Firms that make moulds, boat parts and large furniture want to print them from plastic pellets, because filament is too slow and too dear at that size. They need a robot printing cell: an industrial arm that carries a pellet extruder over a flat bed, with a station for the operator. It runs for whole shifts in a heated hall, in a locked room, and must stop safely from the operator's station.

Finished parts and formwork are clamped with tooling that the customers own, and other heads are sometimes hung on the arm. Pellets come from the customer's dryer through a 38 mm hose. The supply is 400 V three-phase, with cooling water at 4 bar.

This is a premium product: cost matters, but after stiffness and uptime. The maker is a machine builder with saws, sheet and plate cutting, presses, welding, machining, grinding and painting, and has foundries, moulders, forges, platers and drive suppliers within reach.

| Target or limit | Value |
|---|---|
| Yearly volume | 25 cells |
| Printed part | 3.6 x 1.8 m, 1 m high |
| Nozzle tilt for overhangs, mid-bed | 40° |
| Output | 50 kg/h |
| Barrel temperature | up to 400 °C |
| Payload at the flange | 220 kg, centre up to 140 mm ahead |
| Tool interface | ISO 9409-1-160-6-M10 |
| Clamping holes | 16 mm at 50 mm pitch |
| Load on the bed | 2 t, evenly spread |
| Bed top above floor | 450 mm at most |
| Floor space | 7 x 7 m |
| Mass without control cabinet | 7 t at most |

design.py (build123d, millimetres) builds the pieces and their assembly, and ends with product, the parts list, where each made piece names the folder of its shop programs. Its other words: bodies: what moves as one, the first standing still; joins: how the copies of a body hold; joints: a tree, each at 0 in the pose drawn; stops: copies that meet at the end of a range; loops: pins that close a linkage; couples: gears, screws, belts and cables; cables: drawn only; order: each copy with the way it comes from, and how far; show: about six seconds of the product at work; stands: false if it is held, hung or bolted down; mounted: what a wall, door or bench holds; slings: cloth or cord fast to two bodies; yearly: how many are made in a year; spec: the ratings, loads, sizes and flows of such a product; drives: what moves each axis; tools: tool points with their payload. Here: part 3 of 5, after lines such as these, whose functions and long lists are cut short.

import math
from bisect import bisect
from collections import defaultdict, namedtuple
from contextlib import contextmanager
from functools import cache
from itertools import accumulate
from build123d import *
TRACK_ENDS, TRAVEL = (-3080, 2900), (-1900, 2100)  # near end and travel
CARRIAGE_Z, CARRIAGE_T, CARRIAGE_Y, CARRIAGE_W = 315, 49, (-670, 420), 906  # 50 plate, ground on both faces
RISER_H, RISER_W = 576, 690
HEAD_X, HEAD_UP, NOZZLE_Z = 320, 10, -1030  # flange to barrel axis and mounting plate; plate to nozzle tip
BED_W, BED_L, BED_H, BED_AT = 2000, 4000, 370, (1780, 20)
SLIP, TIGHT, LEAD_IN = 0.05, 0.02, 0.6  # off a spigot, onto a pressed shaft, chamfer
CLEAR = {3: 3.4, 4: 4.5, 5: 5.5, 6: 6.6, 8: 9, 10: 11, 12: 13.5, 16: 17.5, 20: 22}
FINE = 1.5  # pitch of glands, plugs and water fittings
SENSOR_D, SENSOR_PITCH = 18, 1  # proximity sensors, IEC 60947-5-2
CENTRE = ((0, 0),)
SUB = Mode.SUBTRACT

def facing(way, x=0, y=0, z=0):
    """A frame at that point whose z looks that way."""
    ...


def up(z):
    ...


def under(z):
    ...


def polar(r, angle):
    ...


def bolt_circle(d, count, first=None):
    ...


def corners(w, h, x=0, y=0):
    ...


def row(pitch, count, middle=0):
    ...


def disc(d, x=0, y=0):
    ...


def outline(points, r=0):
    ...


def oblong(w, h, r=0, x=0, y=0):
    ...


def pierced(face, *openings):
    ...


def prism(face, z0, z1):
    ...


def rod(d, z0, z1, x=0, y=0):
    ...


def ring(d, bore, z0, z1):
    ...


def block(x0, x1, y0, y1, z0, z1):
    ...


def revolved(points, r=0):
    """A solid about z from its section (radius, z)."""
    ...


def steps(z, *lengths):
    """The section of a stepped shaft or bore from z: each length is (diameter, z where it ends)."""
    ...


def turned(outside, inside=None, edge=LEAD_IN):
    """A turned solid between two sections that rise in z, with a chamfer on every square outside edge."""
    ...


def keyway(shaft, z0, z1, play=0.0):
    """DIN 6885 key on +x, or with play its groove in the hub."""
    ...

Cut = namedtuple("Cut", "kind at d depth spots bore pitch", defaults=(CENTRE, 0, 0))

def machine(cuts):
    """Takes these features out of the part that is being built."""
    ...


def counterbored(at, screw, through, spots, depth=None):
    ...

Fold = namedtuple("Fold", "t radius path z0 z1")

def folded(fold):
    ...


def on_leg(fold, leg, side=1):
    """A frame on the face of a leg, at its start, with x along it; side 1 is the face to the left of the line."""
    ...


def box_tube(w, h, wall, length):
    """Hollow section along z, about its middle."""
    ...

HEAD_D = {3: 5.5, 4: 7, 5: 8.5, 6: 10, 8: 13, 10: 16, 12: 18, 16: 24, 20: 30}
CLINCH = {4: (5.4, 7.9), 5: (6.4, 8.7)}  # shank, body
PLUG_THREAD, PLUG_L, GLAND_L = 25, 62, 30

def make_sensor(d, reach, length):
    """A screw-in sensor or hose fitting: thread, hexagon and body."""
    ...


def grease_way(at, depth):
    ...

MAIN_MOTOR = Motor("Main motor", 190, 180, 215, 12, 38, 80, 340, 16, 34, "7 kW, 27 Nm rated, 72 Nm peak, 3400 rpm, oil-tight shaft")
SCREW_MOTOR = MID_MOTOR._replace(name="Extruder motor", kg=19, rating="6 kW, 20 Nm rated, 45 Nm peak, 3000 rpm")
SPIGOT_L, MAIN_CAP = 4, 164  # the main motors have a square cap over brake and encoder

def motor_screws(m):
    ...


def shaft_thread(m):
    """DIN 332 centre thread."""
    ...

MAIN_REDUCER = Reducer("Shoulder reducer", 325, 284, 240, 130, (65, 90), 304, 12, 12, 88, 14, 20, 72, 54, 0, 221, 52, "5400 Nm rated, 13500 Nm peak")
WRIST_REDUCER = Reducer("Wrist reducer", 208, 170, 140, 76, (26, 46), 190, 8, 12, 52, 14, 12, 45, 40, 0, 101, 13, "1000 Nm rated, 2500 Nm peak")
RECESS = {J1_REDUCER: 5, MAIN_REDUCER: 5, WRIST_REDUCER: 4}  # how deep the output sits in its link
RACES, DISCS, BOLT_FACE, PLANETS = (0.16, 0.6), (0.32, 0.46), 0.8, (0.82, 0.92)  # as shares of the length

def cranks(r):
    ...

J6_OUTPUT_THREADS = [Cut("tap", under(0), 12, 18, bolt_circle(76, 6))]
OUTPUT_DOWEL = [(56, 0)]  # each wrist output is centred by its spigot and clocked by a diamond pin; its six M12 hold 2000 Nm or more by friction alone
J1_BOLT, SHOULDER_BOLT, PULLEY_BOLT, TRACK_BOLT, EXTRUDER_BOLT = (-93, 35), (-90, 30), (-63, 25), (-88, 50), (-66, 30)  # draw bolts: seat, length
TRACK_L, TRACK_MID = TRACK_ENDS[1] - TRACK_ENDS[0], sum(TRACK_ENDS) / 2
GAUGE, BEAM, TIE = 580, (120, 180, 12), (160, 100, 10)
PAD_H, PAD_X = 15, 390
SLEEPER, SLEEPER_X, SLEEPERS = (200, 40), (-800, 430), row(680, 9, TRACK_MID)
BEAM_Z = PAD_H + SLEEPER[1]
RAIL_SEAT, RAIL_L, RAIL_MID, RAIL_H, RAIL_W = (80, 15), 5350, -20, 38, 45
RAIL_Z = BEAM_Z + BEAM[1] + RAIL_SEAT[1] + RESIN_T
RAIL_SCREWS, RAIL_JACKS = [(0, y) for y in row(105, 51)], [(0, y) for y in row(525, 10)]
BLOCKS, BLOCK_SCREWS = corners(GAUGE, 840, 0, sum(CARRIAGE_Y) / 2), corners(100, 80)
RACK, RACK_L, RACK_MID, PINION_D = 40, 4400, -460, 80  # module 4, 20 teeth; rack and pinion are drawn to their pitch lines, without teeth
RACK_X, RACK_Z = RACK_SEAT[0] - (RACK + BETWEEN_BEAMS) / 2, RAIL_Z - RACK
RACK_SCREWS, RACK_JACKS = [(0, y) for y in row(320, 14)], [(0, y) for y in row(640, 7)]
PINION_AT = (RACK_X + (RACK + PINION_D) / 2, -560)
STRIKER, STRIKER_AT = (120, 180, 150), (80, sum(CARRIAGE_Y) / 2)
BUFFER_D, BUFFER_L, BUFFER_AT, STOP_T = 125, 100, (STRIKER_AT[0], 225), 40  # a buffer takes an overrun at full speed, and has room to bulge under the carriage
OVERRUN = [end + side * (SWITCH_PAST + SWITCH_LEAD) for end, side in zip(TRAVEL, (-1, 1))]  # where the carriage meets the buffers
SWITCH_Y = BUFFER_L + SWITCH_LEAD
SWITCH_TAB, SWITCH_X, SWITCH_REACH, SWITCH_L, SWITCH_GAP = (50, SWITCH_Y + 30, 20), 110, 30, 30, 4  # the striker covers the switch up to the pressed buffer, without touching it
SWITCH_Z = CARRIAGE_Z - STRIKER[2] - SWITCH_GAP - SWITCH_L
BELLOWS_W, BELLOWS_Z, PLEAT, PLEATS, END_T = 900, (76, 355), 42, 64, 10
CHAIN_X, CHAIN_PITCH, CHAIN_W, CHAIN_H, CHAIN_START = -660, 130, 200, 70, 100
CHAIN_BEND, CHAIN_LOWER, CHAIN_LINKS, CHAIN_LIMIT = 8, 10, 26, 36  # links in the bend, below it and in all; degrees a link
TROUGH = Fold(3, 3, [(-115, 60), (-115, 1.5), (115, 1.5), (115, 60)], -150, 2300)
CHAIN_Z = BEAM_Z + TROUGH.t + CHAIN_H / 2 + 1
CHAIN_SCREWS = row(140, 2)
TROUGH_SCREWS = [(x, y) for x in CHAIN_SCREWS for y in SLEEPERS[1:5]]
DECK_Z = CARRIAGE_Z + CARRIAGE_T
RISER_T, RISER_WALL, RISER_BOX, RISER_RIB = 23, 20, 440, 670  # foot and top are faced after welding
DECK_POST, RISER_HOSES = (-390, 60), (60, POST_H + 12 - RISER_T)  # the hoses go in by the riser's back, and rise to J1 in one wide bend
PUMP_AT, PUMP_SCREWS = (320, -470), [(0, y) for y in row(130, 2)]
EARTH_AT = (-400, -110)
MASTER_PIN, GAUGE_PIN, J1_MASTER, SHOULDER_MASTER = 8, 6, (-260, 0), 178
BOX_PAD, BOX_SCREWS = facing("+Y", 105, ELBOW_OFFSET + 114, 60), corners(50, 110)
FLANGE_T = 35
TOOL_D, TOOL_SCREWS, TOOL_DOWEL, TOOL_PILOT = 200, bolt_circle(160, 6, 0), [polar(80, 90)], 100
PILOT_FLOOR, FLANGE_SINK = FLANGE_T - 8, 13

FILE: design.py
TOOL_FLANGE_CUTS = [Cut("nut", up(FLANGE_T), 10, FLANGE_T, TOOL_SCREWS), Cut("ream", up(FLANGE_T), 10, FLANGE_T, TOOL_DOWEL),
                    *counterbored(up(PILOT_FLOOR), 12, PILOT_FLOOR, J6_OUTPUT_THREADS[0].spots, FLANGE_SINK),
                    Cut("pin", under(RECESS[WRIST_REDUCER]), 10, 11, OUTPUT_DOWEL), Cut("pin", facing("+Y", 0, TOOL_D / 2, FLANGE_T / 2), GAUGE_PIN, 10)]


def make_tool_flange():
    with BuildPart() as flange:
        add(turned(steps(0, (TOOL_D - SLIP, FLANGE_T)), steps(0, (WRIST_REDUCER.output, RECESS[WRIST_REDUCER]), (40, PILOT_FLOOR), (TOOL_PILOT, FLANGE_T)), 1))
        machine(TOOL_FLANGE_CUTS)
    return flange.part


# ================================================================ junction box on the elbow: x forward, y up from its pad
BOX_X, BOX_H, BOX_W = (-120, 130), 76, 220
BOX_TRAY = Fold(3, 3, [(BOX_X[0] + 28, BOX_H), (BOX_X[0], BOX_H), (BOX_X[0], 1.5), (BOX_X[1], 1.5), (BOX_X[1], BOX_H), (BOX_X[1] - 28, BOX_H)], -BOX_W / 2, BOX_W / 2)
BOX_LID = Fold(2, 2, [(-BOX_W / 2 - 3, 0), (-BOX_W / 2 - 3, BOX_H + 2.5), (BOX_W / 2 + 3, BOX_H + 2.5), (BOX_W / 2 + 3, 0)], BOX_X[0] - 2, BOX_X[1] + 2)
BOX_FLOOR, BOX_TOP = facing("+Y", y=BOX_TRAY.t), facing("+Y", y=BOX_H + 1.5)
BOX_BACK, BOX_FRONT, BOX_PLUGS = facing("-X", BOX_X[0] - 1.5, BOX_H / 2), facing("+X", BOX_X[1] + 1.5, BOX_H / 2), [(0, z) for z in row(54, 4)]
LID_SCREWS = corners(BOX_X[1] - BOX_X[0] - 36, 170, sum(BOX_X) / 2)
BOARD, BOARD_T, BOARD_AT, BOARD_HOLES, BOARD_PLUGS, STANDOFF_H = (60, 100), 1.6, BOX_FLOOR * Pos(72, 30), corners(50, 90), (30, -30), 10
BOX_TRAY_CUTS = [Cut("laser", BOX_FLOOR, CLEAR[8], 3, BOX_SCREWS), Cut("drill", BOARD_AT, 4.2, 3, BOARD_HOLES), Cut("drill", BOX_TOP, CLINCH[5][0], 3, LID_SCREWS),
                 *(Cut("laser", at, PLUG_THREAD + 0.5, 4, BOX_PLUGS) for at in (BOX_BACK, BOX_FRONT))]
BOX_LID_CUTS = [Cut("laser", BOX_TOP, CLEAR[5], 3, [(v, -u) for u, v in LID_SCREWS])]


def make_junction_box():
    with BuildPart() as tray:
        add(folded(BOX_TRAY))
        machine(BOX_TRAY_CUTS)
    return tray.part


def make_junction_lid():
    with BuildPart() as lid:
        add(folded(BOX_LID))
        machine(BOX_LID_CUTS)
    return lid.part


def make_standoff():
    with BuildPart() as standoff:
        add(ring(4.2, 3, 0, STANDOFF_H))
    return standoff.part


def make_sensor_board():
    """Fuses and hands on the 24 V of the head's sensors, and gathers their signals."""
    with BuildPart() as board:
        add(prism(pierced(oblong(*BOARD), *(disc(3.2, *p) for p in BOARD_HOLES)), 0, BOARD_T))
    return board.part


# ================================================================ extruder: origin on the barrel's axis, under the mounting plate
ADAPTER_L, BACK_T, HEAD_W, MOUNT_T, GUSSET_T = 90, 25, 200, 28, 10
BACK_X = ADAPTER_L - HEAD_X
THROAT, THROAT_X, THROAT_SLANT, FEED_X, FEED_D = (110, 170), (-110, 55), 30, -128, 34
BARREL_D, BARREL_BORE, BARREL_END, DIE_D, DIE_L = 80, 40, -910, 78, 65
# A bore is ground six diameters deep at most, so three sections lengthen the barrel, in place of one honed and nitrided tube. Each is hardened to 50 HRC, which its steel keeps at 400 C;
# bore, recess, spigot and lands are then ground true to each other, and the bores meet within 0.02. Four studs of a steel that expands alike draw the stack up with 100 kN
SECTION_L, SECTIONS, STUD_L, STUD_REACH = 160, 3, 580, 20
BARREL_JOINTS = [BARREL_END + SECTION_L * k for k in range(SECTIONS, 0, -1)]
BARREL_SCREWS = [polar(30, a) for a in (60, 120, 240, 300)]
BARREL_DOWELS = bolt_circle(60, 2, 0)  # a round and a diamond pin centre the throat at each end; at every joint the pins share the screw's torque with friction
LINER_D, LINER_BORE, LINER_FLANGE, LINER_FLANGE_T, LINER_DOWEL = 46, 40.4, 78, 6, 28  # the throat's wearing sleeve; the upper dowels key its flange
LINER_Z, LINER_FILLET, LINER_FIT = (0.2 - THROAT[1], -0.1), 0.5, 135  # its seat reaches past the feed port
NECK_D, NECK_Z, NECK_R = 54, (-240, -200), 3  # the heat break: 0.6 W/K to the throat, which stays within 10 K of its water with the barrel at 400 C
LAND_D, LAND_H, DIE_GAP = 46, 3, 0.2  # each section and the nozzle adapter is centred by the spigot above it, and seals on its narrow end alone
THRUST, THRUST_TOP, GEARBOX_TOP, SHIM_T = 150, 137, 227, 0.5  # the shim is chosen to set the tapered bearings
CARRIER_Z, SEAL_D, VENT_Z = (MOUNT_T - 5, MOUNT_T + 14), 42, 17  # the seal's carrier centres the thrust housing on the plate; the gap below the seal is vented
SPINDLE_COLLAR, SPINDLE_PIN, BARREL_SINK = (CARRIER_Z[1] + 20, CARRIER_Z[1] + 36), CARRIER_Z[1] + 28, 16
# The housing's own four M10 and the motor's four go 26 or more into the plate, where a thread bears 100 kN. Drawn up to 30 kN each,
# they hold the melt's thrust of 63 kN at the burst plug, and then still 1200 Nm by friction; two diamond pins clock the housing round the seal's carrier
THRUST_SCREWS, THRUST_SEAT, THRUST_DOWELS = bolt_circle(104, 4), 122, bolt_circle(120, 2, 90)
THRUST_NIPPLE = facing("+X", THRUST / 2, 0, SPINDLE_PIN)
HEATERS, HEATER_L, PROBE_TURN = row(-160, 4, -560), 150, 15
GUARD_R, RING_T, RING_Z = 95, 10, (-THROAT[1] - 10, BARREL_END + 15)
GUSSET_BACK, GUSSET_FRONT = [(BACK_X + BACK_T / 2, z) for z in (-70, 70, 200)], [(x, MOUNT_T / 2) for x in row(32, 4, -142)]
FUNNEL_SCREWS, RING_SCREWS, MAST_SCREWS = [(0, y) for y in row(60, 2)], [(42, -42), (-42, -42), (-50, 0)], corners(50, 60, 0, 200)
HEAD_BOX, HEAD_BOX_SCREWS = facing("+Y", -10, HEAD_W / 2, 15), [(x, 0) for x in row(100, 2)]
HEAD_EARTH, AMPLIFIER_AT, AMPLIFIER_L = facing("-Z", -75, 78), facing("-Z", -110, 78), 70
# The water runs once round the throat's bore, in five drillings; both hoses are on the side away from the heaters' leads.
JACKET_X, JACKET_Y, JACKET_Z, JACKET_D = (-38, -12, 40), 41, -145, 8
*WATER_PORTS, CROSS_PLUG = (facing("-Y", x, -THROAT[0] / 2, JACKET_Z) for x in JACKET_X)
WATER_PLUGS = [CROSS_PLUG, *(facing("+X", THROAT_X[1], y, JACKET_Z) for y in (JACKET_Y, -JACKET_Y))]
JACKET_RUNS = (THROAT[0] / 2 + JACKET_Y, THROAT[0] / 2 - JACKET_Y, THROAT[0] / 2 + JACKET_Y, THROAT_X[1] - JACKET_X[0], THROAT_X[1] - JACKET_X[1])
RECEIVER, RECEIVER_Z = (80, 2), (MOUNT_T + 42, 380)

ADAPTER_CUTS = [Cut("drill", up(ADAPTER_L), CLEAR[10], ADAPTER_L, TOOL_SCREWS), Cut("sink", under(0), 10.1, 12, [(x, -y) for x, y in TOOL_DOWEL])]
BACK_PLATE = outline([(-HEAD_W / 2, -105), (HEAD_W / 2, -105), (HEAD_W / 2, 260), (-HEAD_W / 2, 260)], 14)
BACK_PLATE_CUTS = [Cut("seat", up(BACK_T), TOOL_PILOT, BACK_T + 1), Cut("drill", up(BACK_T), CLEAR[10], BACK_T, TOOL_SCREWS), Cut("tap", up(BACK_T), 6, 15, MAST_SCREWS)]
BACK_PLATE_HOLES = [Cut("tap", facing(way, side * HEAD_W / 2, HEAD_UP, BACK_T / 2), 10, 23, [(z, 0) for _, z in GUSSET_BACK]) for way, side in (("+X", 1), ("-X", -1))]
MOUNT_PLATE = outline([(BACK_X + BACK_T, -HEAD_W / 2), (60, -HEAD_W / 2), (102, -58), (102, 58), (60, HEAD_W / 2), (BACK_X + BACK_T, HEAD_W / 2)], 6)
MOUNT_CUTS = [*(Cut("face", at, (316, HEAD_W + 6), 1.5, [(-52, 0)]) for at in (up(MOUNT_T), under(0))),
              Cut("seat", up(MOUNT_T), 80, MOUNT_T - CARRIER_Z[0]), Cut("bore", up(MOUNT_T), SEAL_D + 4, MOUNT_T + 2), Cut("bore", up(MOUNT_T), FEED_D, MOUNT_T + 2, [(FEED_X, 0)]),
              Cut("sink", up(MOUNT_T), 17, BARREL_SINK, BARREL_SCREWS), Cut("drill", up(MOUNT_T - BARREL_SINK), CLEAR[10], MOUNT_T - BARREL_SINK + 1, BARREL_SCREWS),
              Cut("nut", up(MOUNT_T), 10, MOUNT_T + 1, motor_screws(SCREW_MOTOR) + THRUST_SCREWS), Cut("fit", up(MOUNT_T), 10, 11, THRUST_DOWELS),
              *counterbored(under(0) * Pos(FEED_X, 0), 6, MOUNT_T, FUNNEL_SCREWS, MOUNT_T - 10), Cut("fit", under(0), 10, 11, BARREL_DOWELS)]
MOUNT_HOLES = [*(Cut("tap", facing(way, 0, side * HEAD_W / 2, MOUNT_T / 2), 10, 23, [(x, 0) for x, _ in GUSSET_FRONT]) for way, side in (("+Y", 1), ("-Y", -1))),
               Cut("tap", HEAD_BOX, 6, 12, HEAD_BOX_SCREWS), Cut("tap", HEAD_EARTH, 6, 12), Cut("tap", AMPLIFIER_AT, 8, 12), Cut("drill", facing("+X", 102, 0, VENT_Z), 8, 82)]
FEED_PORT, LINER_SEAT = Cut("sink", Pos(FEED_X, 0) * Rot(0, -45, 0) * up(FEED_D / 2), FEED_D, 192), up(-LINER_FLANGE_T)
THROAT_FACES = [*(Cut("face", at, (224, THROAT[0] + 6), 5.5, [(-54, 0)]) for at in (up(0), under(-THROAT[1]))),
                Cut("bore", up(0), LINER_FLANGE + 0.5, LINER_FLANGE_T), Cut("seat", LINER_SEAT, LINER_D, LINER_FIT), Cut("bore", under(-THROAT[1]), LINER_D + 0.5, THROAT[1] - LINER_FLANGE_T - LINER_FIT + 1),
                Cut("fit", LINER_SEAT, 10, LINER_DOWEL - LINER_FLANGE_T - 9, BARREL_DOWELS), Cut("fit", under(-THROAT[1]), 10, 11, BARREL_DOWELS)]
LINER_CUTS = [FEED_PORT._replace(at=FEED_PORT.at * up(-140), depth=FEED_PORT.depth - 140), Cut("drill", up(0), CLEAR[10], LINER_FLANGE_T, BARREL_SCREWS), Cut("drill", up(0), 10.2, LINER_FLANGE_T, BARREL_DOWELS)]

THROAT_CUTS = [FEED_PORT, Cut("drill", LINER_SEAT, CLEAR[10], THROAT[1] / 2, BARREL_SCREWS), Cut("drill", under(-THROAT[1]), CLEAR[10], THROAT[1] / 2, BARREL_SCREWS),
               *(Cut("drill", at, JACKET_D, run + JACKET_D / 2 + 1) for at, run in zip(WATER_PORTS + WATER_PLUGS, JACKET_RUNS)), *(Cut("tap", at, 12, 9.5, pitch=FINE) for at in WATER_PORTS + WATER_PLUGS),
               Cut("tap", under(-THROAT[1]), 6, 12, [(x, -y) for x, y in RING_SCREWS])]
THRUST_CUTS = [Cut("face", under(MOUNT_T), (THRUST + 4, THRUST + 4), 3), Cut("seat", under(MOUNT_T), 80, SPINDLE_COLLAR[1] + 20 + SHIM_T - MOUNT_T),
               Cut("face", up(THRUST_TOP), (THRUST + 4, THRUST + 4), 3), Cut("seat", up(THRUST_TOP), SCREW_MOTOR.spigot, SPIGOT_L + 0.5), Cut("bore", up(THRUST_TOP - SPIGOT_L), 68, 36),
               Cut("drill", up(THRUST_TOP), CLEAR[10], THRUST_TOP - MOUNT_T, motor_screws(SCREW_MOTOR)), Cut("fit", under(MOUNT_T), 10, 11, THRUST_DOWELS),
               *counterbored(up(THRUST_TOP - SPIGOT_L), 10, THRUST_TOP - SPIGOT_L - MOUNT_T, THRUST_SCREWS, THRUST_TOP - SPIGOT_L - THRUST_SEAT)]
THRUST_HOLES = grease_way(THRUST_NIPPLE, 37)


def make_tool_adapter():
    with BuildPart() as adapter:
        add(turned(steps(-6, (TOOL_PILOT - SLIP, 0), (186, ADAPTER_L), (TOOL_PILOT - SLIP, ADAPTER_L + 6)), steps(-6, (TOOL_PILOT - 12, ADAPTER_L + 6)), 1))
        machine(ADAPTER_CUTS)
    return adapter.part


def make_back_plate():
    with BuildPart() as plate:
        add(prism(BACK_PLATE, 0, BACK_T))
        machine(BACK_PLATE_CUTS + BACK_PLATE_HOLES)
    return plate.part


def make_mounting_plate():
    with BuildPart() as plate:
        add(prism(MOUNT_PLATE, 0, MOUNT_T))
        machine(MOUNT_CUTS + MOUNT_HOLES)
    return plate.part


GUSSET = pierced(outline([(BACK_X, -95), (BACK_X + BACK_T, -95), (-80, 0), (-80, MOUNT_T), (BACK_X + BACK_T, 230), (BACK_X, 230)], 6), outline([(-195, 45), (-122, 45), (-195, 160)], 10))
GUSSET_CUTS = [Cut("drill", up(GUSSET_T), CLEAR[10], GUSSET_T, GUSSET_BACK + GUSSET_FRONT)]


def make_gusset():
    with BuildPart() as gusset:
        add(prism(GUSSET, 0, GUSSET_T))
        machine(GUSSET_CUTS)
    return gusset.part


def make_feed_throat():
    slant = THROAT[1] / 2 * math.tan(math.radians(THROAT_SLANT))
    with BuildPart() as throat:
        add(facing("-Y") * prism(outline([(THROAT_X[0] - slant, 0), (THROAT_X[0] + slant, -THROAT[1]), (THROAT_X[1], -THROAT[1]), (THROAT_X[1], 0)]), -THROAT[0] / 2, THROAT[0] / 2))
        machine(THROAT_FACES + THROAT_CUTS)
    return throat.part


def make_feed_liner():
    """Hardened, ground and shrunk into the throat: the flight shears the pellets on its bore and on the edge of its port."""
    end, top = LINER_Z
    with BuildPart() as liner:
        add(turned(steps(end, (LINER_D + 3 * TIGHT, -LINER_FLANGE_T), (LINER_FLANGE, top)), steps(end, (LINER_BORE, top))))
        fillet(liner.edges().filter_by(GeomType.CIRCLE).filter_by_position(Axis.Z, -LINER_FLANGE_T - 0.1, 0.1 - LINER_FLANGE_T).sort_by(SortBy.RADIUS)[0], LINER_FILLET)
        machine(LINER_CUTS)
    return liner.part


def make_thrust_housing():
    with BuildPart() as housing:
        add(prism(oblong(THRUST, THRUST), MOUNT_T - 2, THRUST_TOP + 2))
        machine(THRUST_CUTS + THRUST_HOLES)
    return housing.part


def make_seal_carrier():
    """Its top bears on the lower bearing's outer ring alone."""
    z0, z1 = CARRIER_Z
    with BuildPart() as carrier:
        add(turned(steps(z0, (80 - SLIP, z1)), steps(z0, (SEAL_D + 4, z0 + 6), (62, z0 + 15), (68, z1))))
    return carrier.part


def make_shim():
    with BuildPart() as shim:
        add(ring(79.8, 63, 0, SHIM_T))
    return shim.part


SPINDLE_TOP, SHANK_D, SHANK_TOP = THRUST_TOP - 8, 32, CARRIER_Z[1] + 42
SPINDLE_CUTS = [Cut("drill", facing("+Y", 0, 29, SPINDLE_PIN), 12, 58)]


def make_drive_spindle():
    with BuildPart() as spindle:
        add(turned(steps(CARRIER_Z[1], (50 + TIGHT, SPINDLE_COLLAR[0]), (58, SPINDLE_COLLAR[1]), (50 + TIGHT, SPINDLE_COLLAR[1] + 21), (48, SPINDLE_TOP)), steps(CARRIER_Z[1], (SHANK_D, SPINDLE_TOP))))
        add(keyway(SHANK_D, CARRIER_Z[1], SPINDLE_TOP, SLIP), mode=SUB)
        machine(SPINDLE_CUTS)
    return spindle.part


# Square-pitch screw, 21 diameters long; the channel closes from 6.4 to 2.9 deep, a compression of 2.2. It is hardened and straightened; crest and journals are then
# ground in one setting, and it is polished and hard-chromed. The flanks slope in place of root radii, so that no melt lodges
SCREW_D, SCREW_LEAD, SCREW_LAND, SCREW_FLANK, SCREW_ROOT, SCREW_FLIGHT = 39.8, 40, 4.5, 30, (27, 34), (-60, -900)
SCREW_TIP, RUN_OUT, METERING, COLLAR_Z = SCREW_FLIGHT[1] - 9, 16, 290, 2
SCREW_CUTS = [Cut("drill", facing("+Y", 0, SHANK_D / 2, SPINDLE_PIN), 12, SHANK_D)]


def make_extruder_screw():
    start, tip = SCREW_FLIGHT
    root, crest = SCREW_ROOT[0] / 2 - 1, SCREW_D / 2
    foot = SCREW_LAND / 2 + (crest - root) * math.tan(math.radians(SCREW_FLANK))
    land = Plane.XZ * outline([(root, -foot), (crest, -SCREW_LAND / 2), (crest, SCREW_LAND / 2), (root, foot)])
    turn = Solid.sweep(land, Wire([Edge.make_helix(SCREW_LEAD, SCREW_LEAD, SCREW_D / 2)]), is_frenet=True)
    with BuildPart() as screw:
        add(Rot(0, 0, 45) * turned([(SCREW_ROOT[1] / 2 - 8, SCREW_TIP), (SCREW_ROOT[1] / 2, tip - 4), (SCREW_ROOT[1] / 2, tip + METERING), *steps(start, (SCREW_ROOT[0], start + RUN_OUT), (SCREW_D, COLLAR_Z), (SEAL_D, CARRIER_Z[1]), (SHANK_D - SLIP, SHANK_TOP))]))
        machine(SCREW_CUTS)
        turns = [up(z) * turn for z in range(tip - SCREW_LEAD // 2, start, SCREW_LEAD)]
        add([*turns[1:-1], *(end & block(-30, 30, -30, 30, tip, start) for end in (turns[0], turns[-1]))], clean=False)
    return screw.part


def probe_hole(z):
    return Cut("tap", Rot(0, 0, PROBE_TURN) * facing("+X", BARREL_D / 2, 0, z), 8, 10)


BARREL_CUTS = [cut for at in (up(-THROAT[1]), under(BARREL_JOINTS[0])) for cut in (Cut("tap", at, 10, STUD_REACH + 1, BARREL_SCREWS), Cut("pin", at, 10, 11, BARREL_DOWELS))] + [probe_hole(HEATERS[0])]
SECTION_CUTS = [*(Cut("drill", at, CLEAR[10], SECTION_L / 2 + 2, BARREL_SCREWS) for at in (up(-DIE_GAP), under(-SECTION_L))),
                Cut("drill", up(-DIE_GAP), 10.2, 11, BARREL_DOWELS), Cut("pin", under(-SECTION_L), 10, 11, BARREL_DOWELS), probe_hole(HEATERS[1] - BARREL_JOINTS[0])]


def make_barrel():
    """Down to the neck its bore is as wide as the liner's."""
    top, end = -THROAT[1], BARREL_JOINTS[0]
    with BuildPart() as barrel:
        add([ring(BARREL_D, BARREL_BORE, end, top), ring(LAND_D - TIGHT, BARREL_BORE, end - LAND_H, end)])
        add([revolved([(NECK_D / 2, NECK_Z[0]), (BARREL_D, NECK_Z[0]), (BARREL_D, NECK_Z[1]), (NECK_D / 2, NECK_Z[1])], NECK_R), rod(LINER_BORE, NECK_Z[1], top)], mode=SUB)
        machine(BARREL_CUTS)
    return barrel.part


def make_barrel_section():
    with BuildPart() as section:
        add([ring(BARREL_D, BARREL_BORE, -SECTION_L, -DIE_GAP), ring(LAND_D - TIGHT, BARREL_BORE, -SECTION_L - LAND_H, -SECTION_L)])
        add(rod(LAND_D, -LAND_H, 0), mode=SUB)
        machine(SECTION_CUTS)
    return section.part


def make_barrel_stud():
    with BuildPart() as bolt:
        add(turned(steps(-STUD_L, (10, 0))))
    return bolt.part


DIE_END, NOZZLE_THREAD, NOZZLE_REACH, RELIEF, NOZZLE_BORE, MELT_D = BARREL_END - DIE_L, 24, 18, 3, 8, 14
NOZZLE_SEAT, NOZZLE_CORE, NOZZLE_GAP = 23, 21.8, 0.5  # the nozzle's nose seals on the floor of its hole, ahead of the thread; its shoulder stays clear
PRESSURE_PORT, DIE_PROBE, BURST_PORT = (Rot(0, 0, turn) * facing("+X", DIE_D / 2, 0, BARREL_END - 30) for turn in (0, 90, 180))
PORT_SEAT, PORT_TIP, PORT_THREAD, PROBE_L = 23, (DIE_D - MELT_D) / 2, 15, 12  # probe and burst plug seal on a 90 degree cone, their tips flush with the melt channel
DIE_CUTS = [Cut("tap", under(DIE_END), NOZZLE_THREAD, NOZZLE_SEAT - 2 * FINE, pitch=FINE), Cut("drill", under(DIE_END), CLEAR[10], DIE_L, BARREL_SCREWS), Cut("tap", DIE_PROBE, 8, 10),
            *(cut for at in (PRESSURE_PORT, BURST_PORT) for cut in (Cut("sink", at, 12.5, PORT_SEAT), Cut("tap", at, 14, PORT_THREAD + 3, pitch=FINE), Cut("cone", at * up(-PORT_SEAT), 8, 12, bore=10.5)))]
NOZZLE_CUTS = [Cut("face", facing(way, side * 18, 0, DIE_END - 19), (46, 44), 4) for way, side in (("+X", 1), ("-X", -1))]


def make_pressure_sensor():
    """The probe: a diaphragm, filled to its amplifier through a capillary."""
    with BuildPart() as probe:
        add(turned([(3.9, -PORT_TIP), (3.9, -PORT_SEAT - 1.35), (6, 0.75 - PORT_SEAT), (6, -PORT_THREAD), *steps(-PORT_THREAD, (14, PROBE_L))], edge=0.2))
        add(prism(outline(bolt_circle(19, 6, 0)), 4, PROBE_L - 1))
    return probe.part


def make_burst_plug():
    """Opens at 500 bar, 63 kN on the barrel's studs, and vents inside the shroud."""
    with BuildPart() as plug:
        add(make_pressure_sensor())
        add(rod(4.8, 0.5 - PORT_TIP, PROBE_L), mode=SUB)
    return plug.part


def make_pressure_amplifier():
    with BuildPart() as amplifier:
        add(turned(steps(-9, (8, 0), (30, AMPLIFIER_L - 10), (12, AMPLIFIER_L))))
    return amplifier.part


def make_nozzle_adapter():
    land, top = BARREL_END - LAND_H, BARREL_END - DIE_GAP
    with BuildPart() as adapter:
        add(turned(steps(DIE_END, (DIE_D, top)), [(MELT_D / 2, DIE_END), (MELT_D / 2, BARREL_END - 18), (BARREL_BORE / 2, land), *steps(land, (LAND_D, top))]))
        machine(DIE_CUTS)
    return adapter.part


def make_nozzle():
    seat = DIE_END + NOZZLE_SEAT
    with BuildPart() as nozzle:
        add(turned([(8, NOZZLE_Z), *steps(DIE_END - 30, (40, DIE_END - NOZZLE_GAP), (NOZZLE_CORE, DIE_END - NOZZLE_GAP + RELIEF), (NOZZLE_THREAD, DIE_END + NOZZLE_REACH), (NOZZLE_CORE, seat))],
                   [(NOZZLE_BORE / 2, NOZZLE_Z), (NOZZLE_BORE / 2, seat - 10), (MELT_D / 2, seat)]))
        machine(NOZZLE_CUTS)
    return nozzle.part


HEATER_LUG, HEATER_SCREWS = facing("+X", 9, -59), [(0, z) for z in row(90, 2)]
HEATER_THREADS = [Cut("nut", HEATER_LUG * up(-11), 5, 7, HEATER_SCREWS)]


def make_heater_band():
    with BuildPart() as band:
        add([ring(BARREL_D + 24, BARREL_D, -HEATER_L / 2, HEATER_L / 2), block(-14, 14, 48, 72, -20, 20), block(-9, 9, -66, -48, -HEATER_L / 2, HEATER_L / 2)])
        add([block(-2, 2, -70, -30, -HEATER_L, HEATER_L), Rot(0, 0, PROBE_TURN) * facing("+X") * rod(18, 30, 60)], mode=SUB)
        machine([Cut("drill", HEATER_LUG, CLEAR[5], 8, HEATER_SCREWS), *HEATER_THREADS])
    return band.part


NOZZLE_HEATER_Z, NOZZLE_LUG = DIE_END + 13, facing("+X", 9, -49)
NOZZLE_HEATER_THREAD = [Cut("nut", NOZZLE_LUG * up(-11), 5, 9)]


def make_nozzle_heater():
    with BuildPart() as band:
        add([ring(DIE_D + 10, DIE_D, -10, 10), block(-11, 9, -55, -41, -10, 10)])
        add(block(-2, 2, -60, -30, -10, 10), mode=SUB)
        machine([Cut("drill", NOZZLE_LUG, CLEAR[5], 8), *NOZZLE_HEATER_THREAD])
    return band.part


def make_extruder_gearbox():
    """Planetary gearbox, 15:1, clamped between motor and thrust housing."""
    with BuildPart() as case:
        add([prism(oblong(146, 146, 12), THRUST_TOP, GEARBOX_TOP), rod(SCREW_MOTOR.spigot - SLIP, THRUST_TOP - SPIGOT_L, THRUST_TOP)])
        add([rod(SHANK_D + 0.05, 100, 140), rod(110.2, THRUST_TOP + 9.9, THRUST_TOP + 45.1), rod(46.4, 140, GEARBOX_TOP), rod(SCREW_MOTOR.spigot, GEARBOX_TOP - SPIGOT_L - 1, GEARBOX_TOP)], mode=SUB)
        machine([Cut("drill", up(GEARBOX_TOP), CLEAR[10], GEARBOX_TOP - THRUST_TOP, motor_screws(SCREW_MOTOR))])
    return case.part


def make_extruder_gearbox_shaft():
    """The planet carrier, recessed for the sun wheel and the head of its draw bolt."""
    gear_end, bolt = GEARBOX_TOP + EXTRUDER_BOLT[0], shaft_thread(SCREW_MOTOR).d
    with BuildPart() as shaft:
        add(turned(steps(SHANK_TOP + 3, (SHANK_D - SLIP, THRUST_TOP + 10), (110, THRUST_TOP + 45))))
        add([rod(46.4, gear_end - 1, GEARBOX_TOP), rod(HEAD_D[bolt] + 2, gear_end - bolt - 1, GEARBOX_TOP)], mode=SUB)
        add(keyway(SHANK_D, SHANK_TOP + 6, SPINDLE_TOP))
    return shaft.part


GUARD_T, GUARD_FLAT = 1.5, round(GUARD_R * math.tan(math.pi / 8), 1)
GUARD_PATH = [(0.5, -GUARD_R), (GUARD_FLAT, -GUARD_R), (GUARD_R, -GUARD_FLAT), (GUARD_R, GUARD_FLAT), (GUARD_FLAT, GUARD_R), (0.5, GUARD_R)]
FRONT_GUARD, REAR_GUARD = (Fold(GUARD_T, 2, GUARD_PATH, RING_Z[1] - 4, top) for top in (-2, RING_Z[0] + RING_T + 3))
GUARD_SCREWS = [facing("+X", GUARD_R), facing("+Y", 18, GUARD_R), facing("-Y", 18, -GUARD_R)]
GUARD_CUTS = [*(Cut("laser", up(z + RING_T / 2) * at, CLEAR[5], 2) for z in RING_Z for at in GUARD_SCREWS),
              Cut("laser", GUARD_SCREWS[0], (44, 10, 4), 2, [(0, z) for z in row(26, 22, -520)])]  # vents
LEAD_HOLES, LEAD_HOLE_D = [(35, 70), (-35, 70)], 24
RING_BLANK = pierced(outline(bolt_circle((2 * GUARD_R - GUARD_T) / math.cos(math.pi / 8), 8), 6), disc(BARREL_D + 1), *(disc(LEAD_HOLE_D, *p) for p in LEAD_HOLES))
RING_CUTS = [Cut("tap", Rot(0, 0, turn) * up(RING_T / 2) * at * up(-GUARD_T / 2), 5, 11) for turn in (0, 180) for at in GUARD_SCREWS] + [Cut("drill", up(RING_T), CLEAR[6], RING_T, RING_SCREWS)]


def make_front_guard():
    with BuildPart() as guard:
        add(folded(FRONT_GUARD))
        machine(GUARD_CUTS)
    return guard.part


def make_rear_guard():
    with BuildPart() as guard:
        add(folded(REAR_GUARD))
        machine(GUARD_CUTS)
    return guard.part


def make_guard_ring():
    with BuildPart() as plate:
        add(prism(RING_BLANK, 0, RING_T))
        machine(RING_CUTS)
    return plate.part


def make_lead_grommet():
    with BuildPart() as grommet:
        add(turned(steps(-2, (LEAD_HOLE_D + 5, 0), (LEAD_HOLE_D, RING_T), (LEAD_HOLE_D + 1.6, RING_T + 2)), steps(-2, (LEAD_HOLE_D - 4, RING_T + 2)), 0.3))
    return grommet.part


SHROUD_T, SHROUD_HOLE, SHROUD_BEND = 1.5, 44, 8
SHROUD = [(SHROUD_HOLE / 2, 0), (58, 0), (92, 72)]  # the inside of the spun cone
SHROUD_CUTS = [Cut("drill", under(-SHROUD_T), CLEAR[10], SHROUD_T, BARREL_SCREWS)]


def make_nose_shroud():
    (_, _), (r0, _), (r1, h) = SHROUD
    slope = math.atan2(h, r1 - r0)
    with BuildPart() as shroud:
        with BuildSketch(Plane.XZ) as section:
            add(outline([*SHROUD, (r1 + SHROUD_T * math.sin(slope), h - SHROUD_T * math.cos(slope)), (r0 + SHROUD_T * math.tan(slope / 2), -SHROUD_T), (SHROUD_HOLE / 2, -SHROUD_T)]))
            for less in (0, SHROUD_T):
                fillet(section.vertices().sort_by_distance((r0 + less, -less, 0))[0], SHROUD_BEND + less)
        revolve(axis=Axis.Z)
        machine(SHROUD_CUTS)
    return shroud.part


FUNNEL_CUTS = [Cut("tap", under(MOUNT_T), 6, 12, FUNNEL_SCREWS)]
LID_TOP, LID_INLET, LID_SENSOR = RECEIVER_Z[1] + 45, (0, -13), (0, 22)
LID_TURN = 60  # a key reaches one of the lid's screws past the motor, and the other past the mast
RECEIVER_LID_CUTS = [Cut("sink", up(LID_TOP), 38, 61, [LID_INLET]), Cut("drill", up(LID_TOP), SENSOR_D - SENSOR_PITCH, 60, [LID_SENSOR]),
                     Cut("tap", up(LID_TOP), SENSOR_D, 40, [LID_SENSOR], pitch=SENSOR_PITCH)]


def make_level_sensor():
    """Its rod hangs 95 into the tube: the conveyor starts when the tip is bare, 30 s before the screw would starve, and stops 25 below the lid."""
    with BuildPart() as sensor:
        add([make_sensor(SENSOR_D, 36, 30), turned(steps(-155, (14, -30)), edge=2)])
    return sensor.part


def make_receiver_funnel():
    with BuildPart() as funnel:
        add(turned(steps(MOUNT_T, (86, RECEIVER_Z[0]), (RECEIVER[0] - 2 * RECEIVER[1] - 0.3, RECEIVER_Z[0] + 12)), [(FEED_D / 2, MOUNT_T), (FEED_D / 2, MOUNT_T + 14), (35, RECEIVER_Z[0] + 12)]))
        machine(FUNNEL_CUTS)
    return funnel.part


def make_receiver_tube():
    with BuildPart() as tube:
        add(ring(RECEIVER[0], RECEIVER[0] - 2 * RECEIVER[1], *RECEIVER_Z))
        machine(RECEIVER_TUBE_CUTS)
    return tube.part


RECEIVER_SCREWS = [Rot(0, 0, turn) * facing("+X", RECEIVER[0] / 2, 0, RECEIVER_Z[1] - 8) for turn in (0, 180)]
RECEIVER_TUBE_CUTS = [Cut("drill", at, CLEAR[5], 4) for at in RECEIVER_SCREWS]
RECEIVER_LID_CUTS += [Cut("tap", at * up(-RECEIVER[1]), 5, 10) for at in RECEIVER_SCREWS]


def make_receiver_lid():
    with BuildPart() as lid:
        add(turned(steps(RECEIVER_Z[1] - 15, (RECEIVER[0] - 2 * RECEIVER[1] - 0.4, RECEIVER_Z[1]), (96, LID_TOP)), edge=1))
        machine(RECEIVER_LID_CUTS)
    return lid.part


# The mast carries the pellet separator and steadies the hose; its path is in x and z.
MAST = Fold(8, 10, [(BACK_X + BACK_T + 4, 140), (BACK_X + BACK_T + 4, 300), (-186, 480), (-140, 675), (-54, 640), (-54, 565)], -45, 45)
SEPARATOR_AT, SEPARATOR_SCREWS = facing("+X", -50, 0, 585), [(x, 0) for x in row(56, 2)]
MAST_CUTS = [Cut("laser", facing("+X", BACK_X + BACK_T, -HEAD_UP), CLEAR[6], MAST.t + 1, [(z, y) for y, z in MAST_SCREWS]),
             Cut("laser", facing("+X", -50, SEPARATOR_AT.position.Z), CLEAR[6], MAST.t + 1, [(0, y) for y, _ in SEPARATOR_SCREWS])]
SEPARATOR_THREADS = [Cut("tap", SEPARATOR_AT * under(0), 6, 15, SEPARATOR_SCREWS)]
SEPARATOR_Z, SEPARATOR_OUTLET = (500, 635), up(560) * Rot(0, -125, 0) * up(62)  # the air leaves by slots, the pellets slide out downhill


def make_hose_mast():
    with BuildPart() as mast:
        add(folded(MAST))
        machine(MAST_CUTS)
    return mast.part


def make_pellet_separator():
    with BuildPart() as separator:
        add(turned([(24, SEPARATOR_Z[0]), *steps(515, (80, 600), (86, 610)), (22, 620), (22, SEPARATOR_Z[1])], edge=2))
        add([SEPARATOR_AT * prism(oblong(76, 24), 0, 30), SEPARATOR_OUTLET * rod(42, -50, 0)])
        add([rod(60, 548, 598), rod(36, 560, SEPARATOR_Z[1]), SEPARATOR_OUTLET * rod(34, -62, 0), *(block(20, 45, y - 0.75, y + 0.75, 566, 596) for y in row(4, 10))], mode=SUB)
        machine(SEPARATOR_THREADS)
    return separator.part


def make_head_connector():
    """Heavy-duty multipole connector in its surface housing."""
    with BuildPart() as connector:
        add([prism(oblong(120, 28, 6), 0, 3), prism(oblong(82, 130, 8, 0, -40), 3, 90)])
        add([rod(CLEAR[6], 0, 3, *p) for p in HEAD_BOX_SCREWS], mode=SUB)
    return connector.part


def make_water_fitting():
    with BuildPart() as fitting:
        add(make_sensor(12, 7, 24))
        add(rod(7, -7, 24), mode=SUB)
    return fitting.part


# ================================================================ print bed: system 16, holes at 50 pitch
BED_T, BED_PLATES, BED_PITCH, BED_HOLE = 12, 4, 50, 16
# The frame's flat bars stand on edge between the rows of holes, and leave 7 beside each hole: room for a bolt and its nut
BED_BAR, LEG, LEG_PLATE_T, LEG_Z = (20, 100), (100, 100, 5), 20, 115
BED_SPAN, FRAME_Z = BED_W - 2 * BED_PITCH, BED_H - BED_T - BED_BAR[1] / 2
LEG_L = BED_H - BED_T - BED_BAR[1] - LEG_Z - LEG_PLATE_T
LEGS = [(x, y) for x in row(BED_SPAN, 2) for y in row((BED_L - LEG[0]) / 3, 4)]
PLATE_L = BED_L // BED_PLATES
PLATE_RIBS = row(300, 4)  # the outer two stand 50 inside the plate's ends
BED_RIBS = [middle + y for middle in row(PLATE_L, BED_PLATES) for y in PLATE_RIBS]
# The frame is welded face down on a flat table, and 22 screws pull each plate onto it; the controller maps what unevenness is left.
EDGE_SCREWS, RIB_SCREWS = row(400, 3), row(500, 4)
BED_SCREWS = [(x, y) for x in row(BED_SPAN, 2) for y in EDGE_SCREWS] + [(x, y) for x in RIB_SCREWS for y in PLATE_RIBS]
BED_PLATE_CUTS = [Cut("cone", up(BED_T), CLEAR[8], BED_T, BED_SCREWS, 2.24 * 8)]
BAR_TOP, BAR_SIDE, BED_EARTH = facing("+Y", y=BED_BAR[1] / 2), facing("-X", -BED_BAR[0] / 2), (0, -200)
BED_BEAM_CUTS = [Cut("tap", BAR_TOP, 8, 12, [(0, middle + y) for middle in row(PLATE_L, BED_PLATES) for y in EDGE_SCREWS]), Cut("nut", BAR_SIDE, 12, BED_BAR[0], [BED_EARTH]),
                 Cut("drill", BAR_SIDE, BED_HOLE, BED_BAR[0], [(0, y) for end in row(BED_L - 5 * BED_PITCH, 2) for y in row(BED_PITCH, 2, end)])]
BED_RIB_CUTS = [Cut("tap", BAR_TOP, 8, 12, [(0, y) for y in RIB_SCREWS])]
LEG_PLATE, LEG_PLATE_CUTS = oblong(LEG[0], LEG[1], 10), [Cut("nut", up(LEG_PLATE_T), 16, LEG_PLATE_T)]


def bed_blank():
    return pierced(oblong(BED_W, PLATE_L - 0.4), *(disc(BED_HOLE, x, y) for x in row(BED_PITCH, BED_W // BED_PITCH) for y in row(BED_PITCH, PLATE_L // BED_PITCH)))


def make_bed_plate():
    with BuildPart() as plate:
        add(prism(bed_blank(), 0, BED_T), clean=False)
        machine(BED_PLATE_CUTS)
    return plate.part


def bed_bar(length):
    """A flat bar on edge along z, about its middle."""
    return prism(oblong(*BED_BAR), -length / 2, length / 2)


def make_bed_beam():
    with BuildPart() as beam:
        add(bed_bar(BED_L))
        machine(BED_BEAM_CUTS)
    return beam.part


def make_bed_rib():
    with BuildPart() as rib:
        add(bed_bar(BED_SPAN - BED_BAR[0]))
        machine(BED_RIB_CUTS)
    return rib.part


def make_bed_leg():
    with BuildPart() as leg:
        add(box_tube(*LEG, LEG_L))
    return leg.part


def make_leg_plate():
    with BuildPart() as plate:
        add(prism(LEG_PLATE, 0, LEG_PLATE_T))
        machine(LEG_PLATE_CUTS)
    return plate.part


def make_levelling_foot():
    with BuildPart() as foot:
        add(revolved([(0, 0), (39, 0), (39, 5), (30, 13), (12, 21), (8, 22), (8, 175), (0, 175)]))
        add(prism(outline(bolt_circle(22, 6)), 22, 32))
    return foot.part


# ================================================================ kiosk, from its side: x to its back, y up
KIOSK_W, COLUMN, KIOSK_FOOT_T, CHEEK_T, KIOSK_BAR, BACK_SLOPE = 520, (120, 220, 4), 20, 6, 20, 60
KIOSK_FRONT = Fold(2.5, 3, [(236, 1752), (150, 1752), (-185, 1208), (-195, 970), (-80, 970)], -KIOSK_W / 2, KIOSK_W / 2)
KIOSK_BACK = Fold(2.5, 3, [(-76, 970), (234, 970 + 310 * math.tan(math.radians(BACK_SLOPE))), (234, 1750)], -KIOSK_W / 2, KIOSK_W / 2)
COLUMN_TOP = 970 + 76 * math.tan(math.radians(BACK_SLOPE)) - KIOSK_BACK.t / 2 / math.cos(math.radians(BACK_SLOPE))
DESK = on_leg(KIOSK_FRONT, 1, -1)
SCREEN, KEYPAD, SCREEN_AT, KEYPAD_AT, BEZEL_T = (330, 490), (190, 490), DESK * Pos(195, 0), DESK * Pos(470, 0), 6
TRAY, TRAY_AT = (134, 454), on_leg(KIOSK_FRONT, 2, -1) * Pos(150, 0)
BEZELS = ((SCREEN, SCREEN_AT), (KEYPAD, KEYPAD_AT), (TRAY, TRAY_AT))
STOP_AT, KEY_BLOCKS, KIOSK_CABLE = (-40, -165), (-80, 60), on_leg(KIOSK_BACK, 0) * Pos(152, 0)
KIOSK_BARS = [on_leg(fold, leg) * Pos(along, 0, KIOSK_BAR / 2) * Rot(90, 0, 0) for fold, leg, along in ((KIOSK_BACK, 0, 60), (KIOSK_BACK, 1, 60), (KIOSK_FRONT, 0, 50), (KIOSK_FRONT, 2, 60))]


def bezel_screws(size):
    return corners(size[0] - 16, size[1] - 16)


KIOSK_FRONT_CUTS = [cut for size, at in BEZELS for cut in (Cut("laser", at, (size[0] - 34, size[1] - 34, 4), 3), Cut("drill", at, CLINCH[4][0], KIOSK_FRONT.t, bezel_screws(size)))]
KIOSK_BACK_CUTS = [Cut("laser", KIOSK_CABLE, (120, 80, 20), 3)]
KIOSK_BAR_CUTS = [Cut("tap", at, 6, 14) for at in (up(KIOSK_W / 2), under(-KIOSK_W / 2))]
COLUMN_CUTS = [Cut("drill", facing("+X", COLUMN[0] / 2, 0, 60), 25, COLUMN[2] + 1)]
KIOSK_FOOT, FOOT_CORNER = (430, 380), 70
KIOSK_FOOT_CUTS = [Cut("drill", up(KIOSK_FOOT_T), CLEAR[12], KIOSK_FOOT_T, corners(310, 260))]  # for M12 floor anchors; 300 N at the top pulls each with 0.8 kN
STOP_THREAD = [Cut("nut", up(BEZEL_T), 22, BEZEL_T + 40, [STOP_AT], pitch=FINE)]


def kiosk_foot_blank():
    x, y = KIOSK_FOOT[0] / 2, KIOSK_FOOT[1] / 2
    half = [(x - FOOT_CORNER, -y), (x, FOOT_CORNER - y), (x, y - FOOT_CORNER), (x - FOOT_CORNER, y)]
    return outline(half + [(-u, -v) for u, v in half], 10)


def make_kiosk_foot():
    with BuildPart() as foot:
        add(prism(kiosk_foot_blank(), 0, KIOSK_FOOT_T))
        machine(KIOSK_FOOT_CUTS)
    return foot.part


def make_kiosk_column():
    with BuildPart() as column:
        add(up(KIOSK_FOOT_T + 700) * box_tube(*COLUMN, 1400))
        split(bisect_by=Plane(up(COLUMN_TOP) * Rot(0, -BACK_SLOPE, 0)), keep=Keep.BOTTOM)
        machine(COLUMN_CUTS)
    return column.part


def make_kiosk_back():
    with BuildPart() as panel:
        add(folded(KIOSK_BACK))
        machine(KIOSK_BACK_CUTS)
    return panel.part


def make_kiosk_front():
    with BuildPart() as panel:
        add(folded(KIOSK_FRONT))
        machine(KIOSK_FRONT_CUTS)
    return panel.part


def make_kiosk_bar():
    with BuildPart() as bar:
        add(prism(oblong(KIOSK_BAR, KIOSK_BAR), -KIOSK_W / 2, KIOSK_W / 2))
        machine(KIOSK_BAR_CUTS)
    return bar.part


CHEEK_SCREWS = [(at.position.X, at.position.Y) for at in KIOSK_BARS]


def make_kiosk_cheek():
    with BuildPart() as cheek:
        add(prism(pierced(outline([(242, 1759), (146, 1759), (-192, 1210), (-202, 962), (-72, 962), (242, 1504)], 8), *(disc(CLEAR[6], *p) for p in CHEEK_SCREWS)), 0, CHEEK_T))
    return cheek.part


def panel_unit(size):
    return [prism(pierced(oblong(*size, 5), *(disc(CLEAR[4], *p) for p in bezel_screws(size))), 0, BEZEL_T), prism(oblong(size[0] - 38, size[1] - 38, 4), -40, 0)]


def make_touchscreen():
    with BuildPart() as screen:
        add(panel_unit(SCREEN))
        add(prism(oblong(SCREEN[0] - 50, SCREEN[1] - 44), BEZEL_T - 1, BEZEL_T), mode=SUB)
    return screen.part


def make_keyboard_tray():
    with BuildPart() as tray:
        add(panel_unit(TRAY))
        add(prism(oblong(TRAY[0] - 44, TRAY[1] - 44, 8), -37, BEZEL_T), mode=SUB)
    return tray.part


def make_keypad():
    with BuildPart() as keypad:
        add(panel_unit(KEYPAD))
        add([rod(34, BEZEL_T, BEZEL_T + 18, 30, y) for y in (145, 200)])
        machine(STOP_THREAD)
    return keypad.part


def make_key_block():
    with BuildPart() as keys:
        add(prism(oblong(118, 78), 0, 0.5))
        add([prism(oblong(15, 15, 0, x, y), 0.5, 3) for x in row(20, 6) for y in row(20, 4)])
    return keys.part


def make_stop_button():
    with BuildPart() as button:
        add(turned(steps(-26, (22, 0), (44, 3), (24, 18), (40, 32)), edge=2))
    return button.part


# ================================================================ places, bodies, joins and order
PLACES, BODIES, JOINS, JOINTS, COUPLES, DRIVES, CABLES = defaultdict(list), defaultdict(list), [], [], [], [], []
BENCHES, LINK = [[]], ["track"]
ABOVE, SIDE, FLIP = Location(), Plane.XZ.location, under(0)


def point(at):
    return [round(v, 4) for v in at.position]


def heading(at):
    return [round(v, 7) for v in at.z_axis.direction]


def over(at, spots):
    return [at * Pos(*spot) for spot in spots]


def join(copy, **joins):
    JOINS.extend([copy, other, how] for how, others in joins.items() for other in ([others] if isinstance(others, str) else others))


def place(piece, at, link=None, **joins):
    PLACES[piece].append(at)
    copy = f"{piece}-{len(PLACES[piece])}"
    BODIES[link or LINK[-1]].append(copy)
    join(copy, **joins)
    return copy


def bring(names, way, travel):
    """One step of the order: these come in along the frame's z."""
    BENCHES[-1].append({"put": list(names), "from": heading(way), "travel": travel})
    return names


def detour(names, *moves):
    BENCHES[-1].append({"put": list(names), "path": [[round(v, 5) for v in move] for move in moves]})


def put(piece, at, travel, way=None, link=None, **joins):
    if isinstance(at, list):
        return bring([place(piece, each, link, **joins) for each in at], way or at[0], travel)
    return bring([place(piece, at, link, **joins)], way or at, travel)[0]


def lay(copy, how):
    BENCHES[-1].append({"put": [copy], "in_place": how})
    return copy


def screws(d, length, at, spots=CENTRE, kind="Screw", link=None):
    return put(f"{kind} M{d}x{length}", over(at, spots), length + d + 14, link=link)


def tucked_screws(d, length, at, spots, link=None):
    """Screws under an overhang: each comes in from the side, and then along its axis."""
    for seat in over(at, spots):
        out = max((way * axis.direction for way in (1, -1) for axis in (at.x_axis, at.y_axis)), key=lambda v: round(v.dot(seat.position - at.position)))
        detour([place(f"Screw M{d}x{length}", seat, link)], at.z_axis.direction * (length + 5), out * 250)


def buttons(d, length, at, spots=CENTRE, link=None):
    return screws(d, length, at, spots, "Button screw", link)

def clinch_nuts(d, at, spots, sheet):
    """Pressed into the back of a sheet; at is that face."""
    put(f"Clinch nut M{d}", over(at, spots), 12, press=sheet)


def earth(at):
    put("Earth lug", at, 12)
    buttons(6, 12, at * up(2))


@contextmanager
def on(link):
    LINK.append(link)
    yield
    LINK.pop()


@contextmanager
def aside(name, way, travel, *then):
    """What is built on the bench first, and then put as one."""
    BENCHES.append([])
    yield
    BENCHES[0].append({"group": name, "steps": BENCHES.pop()})
    detour(["@" + name], way.z_axis.direction * travel, *then)


def hinge(name, parent, at, moves=None, **more):
    JOINTS.append({"name": name, "type": "hinge", "on": parent, "moves": moves or name, "at": point(at), "axis": heading(at), **more})


def couple(follows, drive, between, **how):
    COUPLES.append({"follows": follows, "drive": drive, "between": list(between), **how})


def drive(joint, motor, rated, peak, speed, **more):
    DRIVES.append({"joint": joint, "by": list(motor), "rated": rated, "peak": peak, "speed": speed, "brake": True, **more})


def bearing(size, at, travel, inner_link, outer_link, way=None, seat=()):
    return bring([place(f"Inner ring {size}", at, inner_link), place(f"Outer ring {size}", at, outer_link, press=seat)], way or at, travel)[0]


def motor_parts(m, at, rotor_link, parent=None):
    fixed = [place(f"{m.name} {part}", at) for part in ("stator", "housing", "brake", "encoder", "cap")]
    fixed += [place(f"{m.name} bearing", at * up(share * m.length)) for share in (0.04, 0.66)]
    if m is MAIN_MOTOR:
        fixed.append(place("Main motor seal", at * up(-SPIGOT_L)))
    parts = bring([*fixed, place(f"{m.name} rotor", at, rotor_link)], at, m.shaft_l + 10)
    join(fixed[4], press=fixed[1])  # the motor comes with its cap screwed on
    hinge(rotor_link, parent or LINK[-1], at)
    return parts[0], parts[-1]


def motor(m, at, rotor_link, gear, reach, screw, *then, bolt):
    """A motor screwed to its seat, with its gear or pulley keyed on and held by a draw bolt."""
    with aside(rotor_link + " motor", at, reach, *then):
        pair = motor_parts(m, at, rotor_link)
        wheel = put(gear, at, m.shaft_l + 10, at * FLIP, rotor_link)
        screws(shaft_thread(m).d, bolt[1], at * under(bolt[0]), link=rotor_link)
    detour([place(f"Screw M{m.screw}x{screw}", seat) for seat in over(at * up(m.flange), motor_screws(m))], at.z_axis.direction * (m.length + screw), *then)
    return pair, wheel


def reducer(r, case_at, output_at, case_link, output_link, way, travel, more=()):
    l, name = r.length, r.name
    fixed = [place(f"{name} case", case_at, case_link), place(f"{name} seal", case_at, case_link), *(place(f"{name} bearing", case_at * up(share * l), case_link) for share in RACES)]
    turning = [place(f"{name} disc", output_at * up(share * l), output_link) for share in DISCS] + [place(f"{name} crank", at, output_link) for at in over(output_at, cranks(r))]
    carrier = place("Flange reducer carrier" if output_link == "head" else f"{name} carrier", output_at, output_link)
    if r is MAIN_REDUCER or output_link == "head":
        turning.append(place(f"{name} cap", output_at, output_link, press=carrier))
    bring([*fixed, *turning, carrier, *more], way, travel)
    return carrier


def cross_pin(at, hub):
    """The pin carries a hub's torque and thrust; its light press fit only centres it."""
    put("Spring pin 5x32", at * facing("+X", -16), 60, press=hub)


# ---------------------------------------------------------------- track
CHAIN_ANGLE = 180 / CHAIN_BEND


def chain_bends(travel):
    """The angle at each link's pin with the carriage so far along."""
    turn = [CHAIN_ANGLE * min(max(k - CHAIN_LOWER + 0.5 + travel / 2 / CHAIN_PITCH, 0), CHAIN_BEND) for k in range(-1, CHAIN_LINKS)]
    return [b - a for a, b in zip(turn, turn[1:])]


CHAIN = list(accumulate(chain_bends(0)[1:], lambda at, bend: at * Pos(0, CHAIN_PITCH) * Rot(bend, 0, 0), initial=Pos(CHAIN_X, CHAIN_START, CHAIN_Z) * Rot(0, 0, 180)))
CHAIN_BODIES = ["track", *(f"chain {k}" for k in range(1, CHAIN_LINKS - 1)), "carriage"]
STOP_Y = [STRIKER_AT[1] + end + side * (STRIKER[1] / 2 + BUFFER_L) for end, side in zip(OVERRUN, (-1, 1))]
TIES = [y for y in SLEEPERS if all(abs(y - stop) > SWITCH_TAB[1] for stop in STOP_Y)]  # by the other sleeper a stop plate ties the beams
TERMINALS = Pos(CHAIN_X, SLEEPERS[5], BEAM_Z)
SWITCH_TABS = [Pos(SWITCH_X, y, SWITCH_Z) * Rot(0, 0, turn) for y, turn in zip(STOP_Y, (0, 180))]
TRACK_EARTH, CARRIAGE_EARTH = Pos(CHAIN_X + CHAIN_SCREWS[1], SLEEPERS[6], BEAM_Z) * Rot(0, 0, -90), Pos(*EARTH_AT, DECK_Z) * Rot(0, 0, 180)


def build_track():
    feet = [(x, y) for x in (-PAD_X, PAD_X) for y in SLEEPERS]
    put("Levelling pad", over(ABOVE, feet), 100)
    with aside("track frame", ABOVE, 100):
        sleepers = put("Sleeper", [Pos(0, y, PAD_H) for y in SLEEPERS], 50)
        beams = put("Track beam", [facing("-Y", x, TRACK_MID, BEAM_Z + BEAM[1] / 2) for x in row(GAUGE, 2)], 50, ABOVE, weld=sleepers)
        put("Track tie", [facing("+X", 0, y, BEAM_Z + TIE[1] / 2) for y in TIES], 200, ABOVE, weld=beams)
        stops = put("Stop plate", [facing("-Y", y=STOP_Y[0]), facing("-Y", y=STOP_Y[1] + STOP_T)], 200, ABOVE, weld=beams)
        for at, stop in zip(SWITCH_TABS, stops):
            put("Switch tab", at, 160, weld=stop)
        put("Rack seat", Pos(RACK_X, RACK_MID, RACK_Z), 130, weld=beams[0])
        for x, beam in zip(row(GAUGE, 2), beams):
            put("Rail seat", Pos(x, RAIL_MID, RAIL_Z), 70, weld=beam)
        put("End plate", [facing("-Y", y=TRACK_ENDS[0]), facing("-Y", y=TRACK_ENDS[1] + END_T)], 260, ABOVE, weld=beams)
    put("Nut M20", over(up(BEAM_Z), feet), 50)
    for y, way in zip(STOP_Y, ("+Y", "-Y")):
        put("Buffer", facing(way, BUFFER_AT[0], y, BUFFER_AT[1]), 40)
    put("Limit switch", [at * Pos(0, SWITCH_Y) for at in SWITCH_TABS], 160)
    for k, x in enumerate(row(GAUGE, 2), 1):
        put("Jack screw", over(Pos(x, RAIL_MID, RAIL_Z), RAIL_JACKS), 30)
        put("Rail bed", Pos(x, RAIL_MID, RAIL_Z), 120, glue=f"Rail seat-{k}")
        _, *guides = bring([place("Rail", Pos(x, RAIL_MID, RAIL_Z)), *(place("Guide block", Pos(*p, RAIL_Z), "carriage") for p in BLOCKS if p[0] == x)], ABOVE, 120)
        covered = [p for p in RAIL_SCREWS if (x, RAIL_MID + p[1]) in BLOCKS]
        for spots in ([p for p in RAIL_SCREWS if p not in covered], covered):
            screws(12, 40, Pos(x, RAIL_MID, RAIL_Z + RAIL_H - 17), spots)
        BENCHES[-1][-1]["aside"] = {guide: [0, 160, 0] for guide in guides}
    put("Jack screw", over(Pos(RACK_X, RACK_MID, RACK_Z), RACK_JACKS), 60)
    put("Rack bed", Pos(RACK_X, RACK_MID, RACK_Z), 160, glue="Rack seat-1")
    put("Rack", Pos(RACK_X, RACK_MID, RACK_Z), 160)
    screws(10, 50, Pos(RACK_X, RACK_MID, RAIL_Z - 11), RACK_SCREWS)
    put("Chain trough", facing("-Y", CHAIN_X, 0, BEAM_Z), 100, ABOVE)
    buttons(6, 12, Pos(CHAIN_X, 0, BEAM_Z + TROUGH.t), TROUGH_SCREWS)
    put("Terminal box", TERMINALS, 100)
    buttons(6, 12, TERMINALS * up(TROUGH.t), [(x, 0) for x in CHAIN_SCREWS])
    JOINTS.append({"name": "track", "type": "slide", "on": "track", "moves": "carriage", "at": [0, 0, CARRIAGE_Z], "axis": [0, 1, 0], "range": OVERRUN})


GEARBOX, PUMP, BASE = Pos(*PINION_AT, DECK_Z), Pos(*PUMP_AT, DECK_Z), up(DECK_Z + RISER_H)
RISER_GROMMET, DECK_COUPLING = facing("-X", (RISER_WALL - RISER_BOX) / 2, RISER_HOSES[0], DECK_Z + RISER_T + RISER_HOSES[1]), Pos(*DECK_POST, DECK_Z)
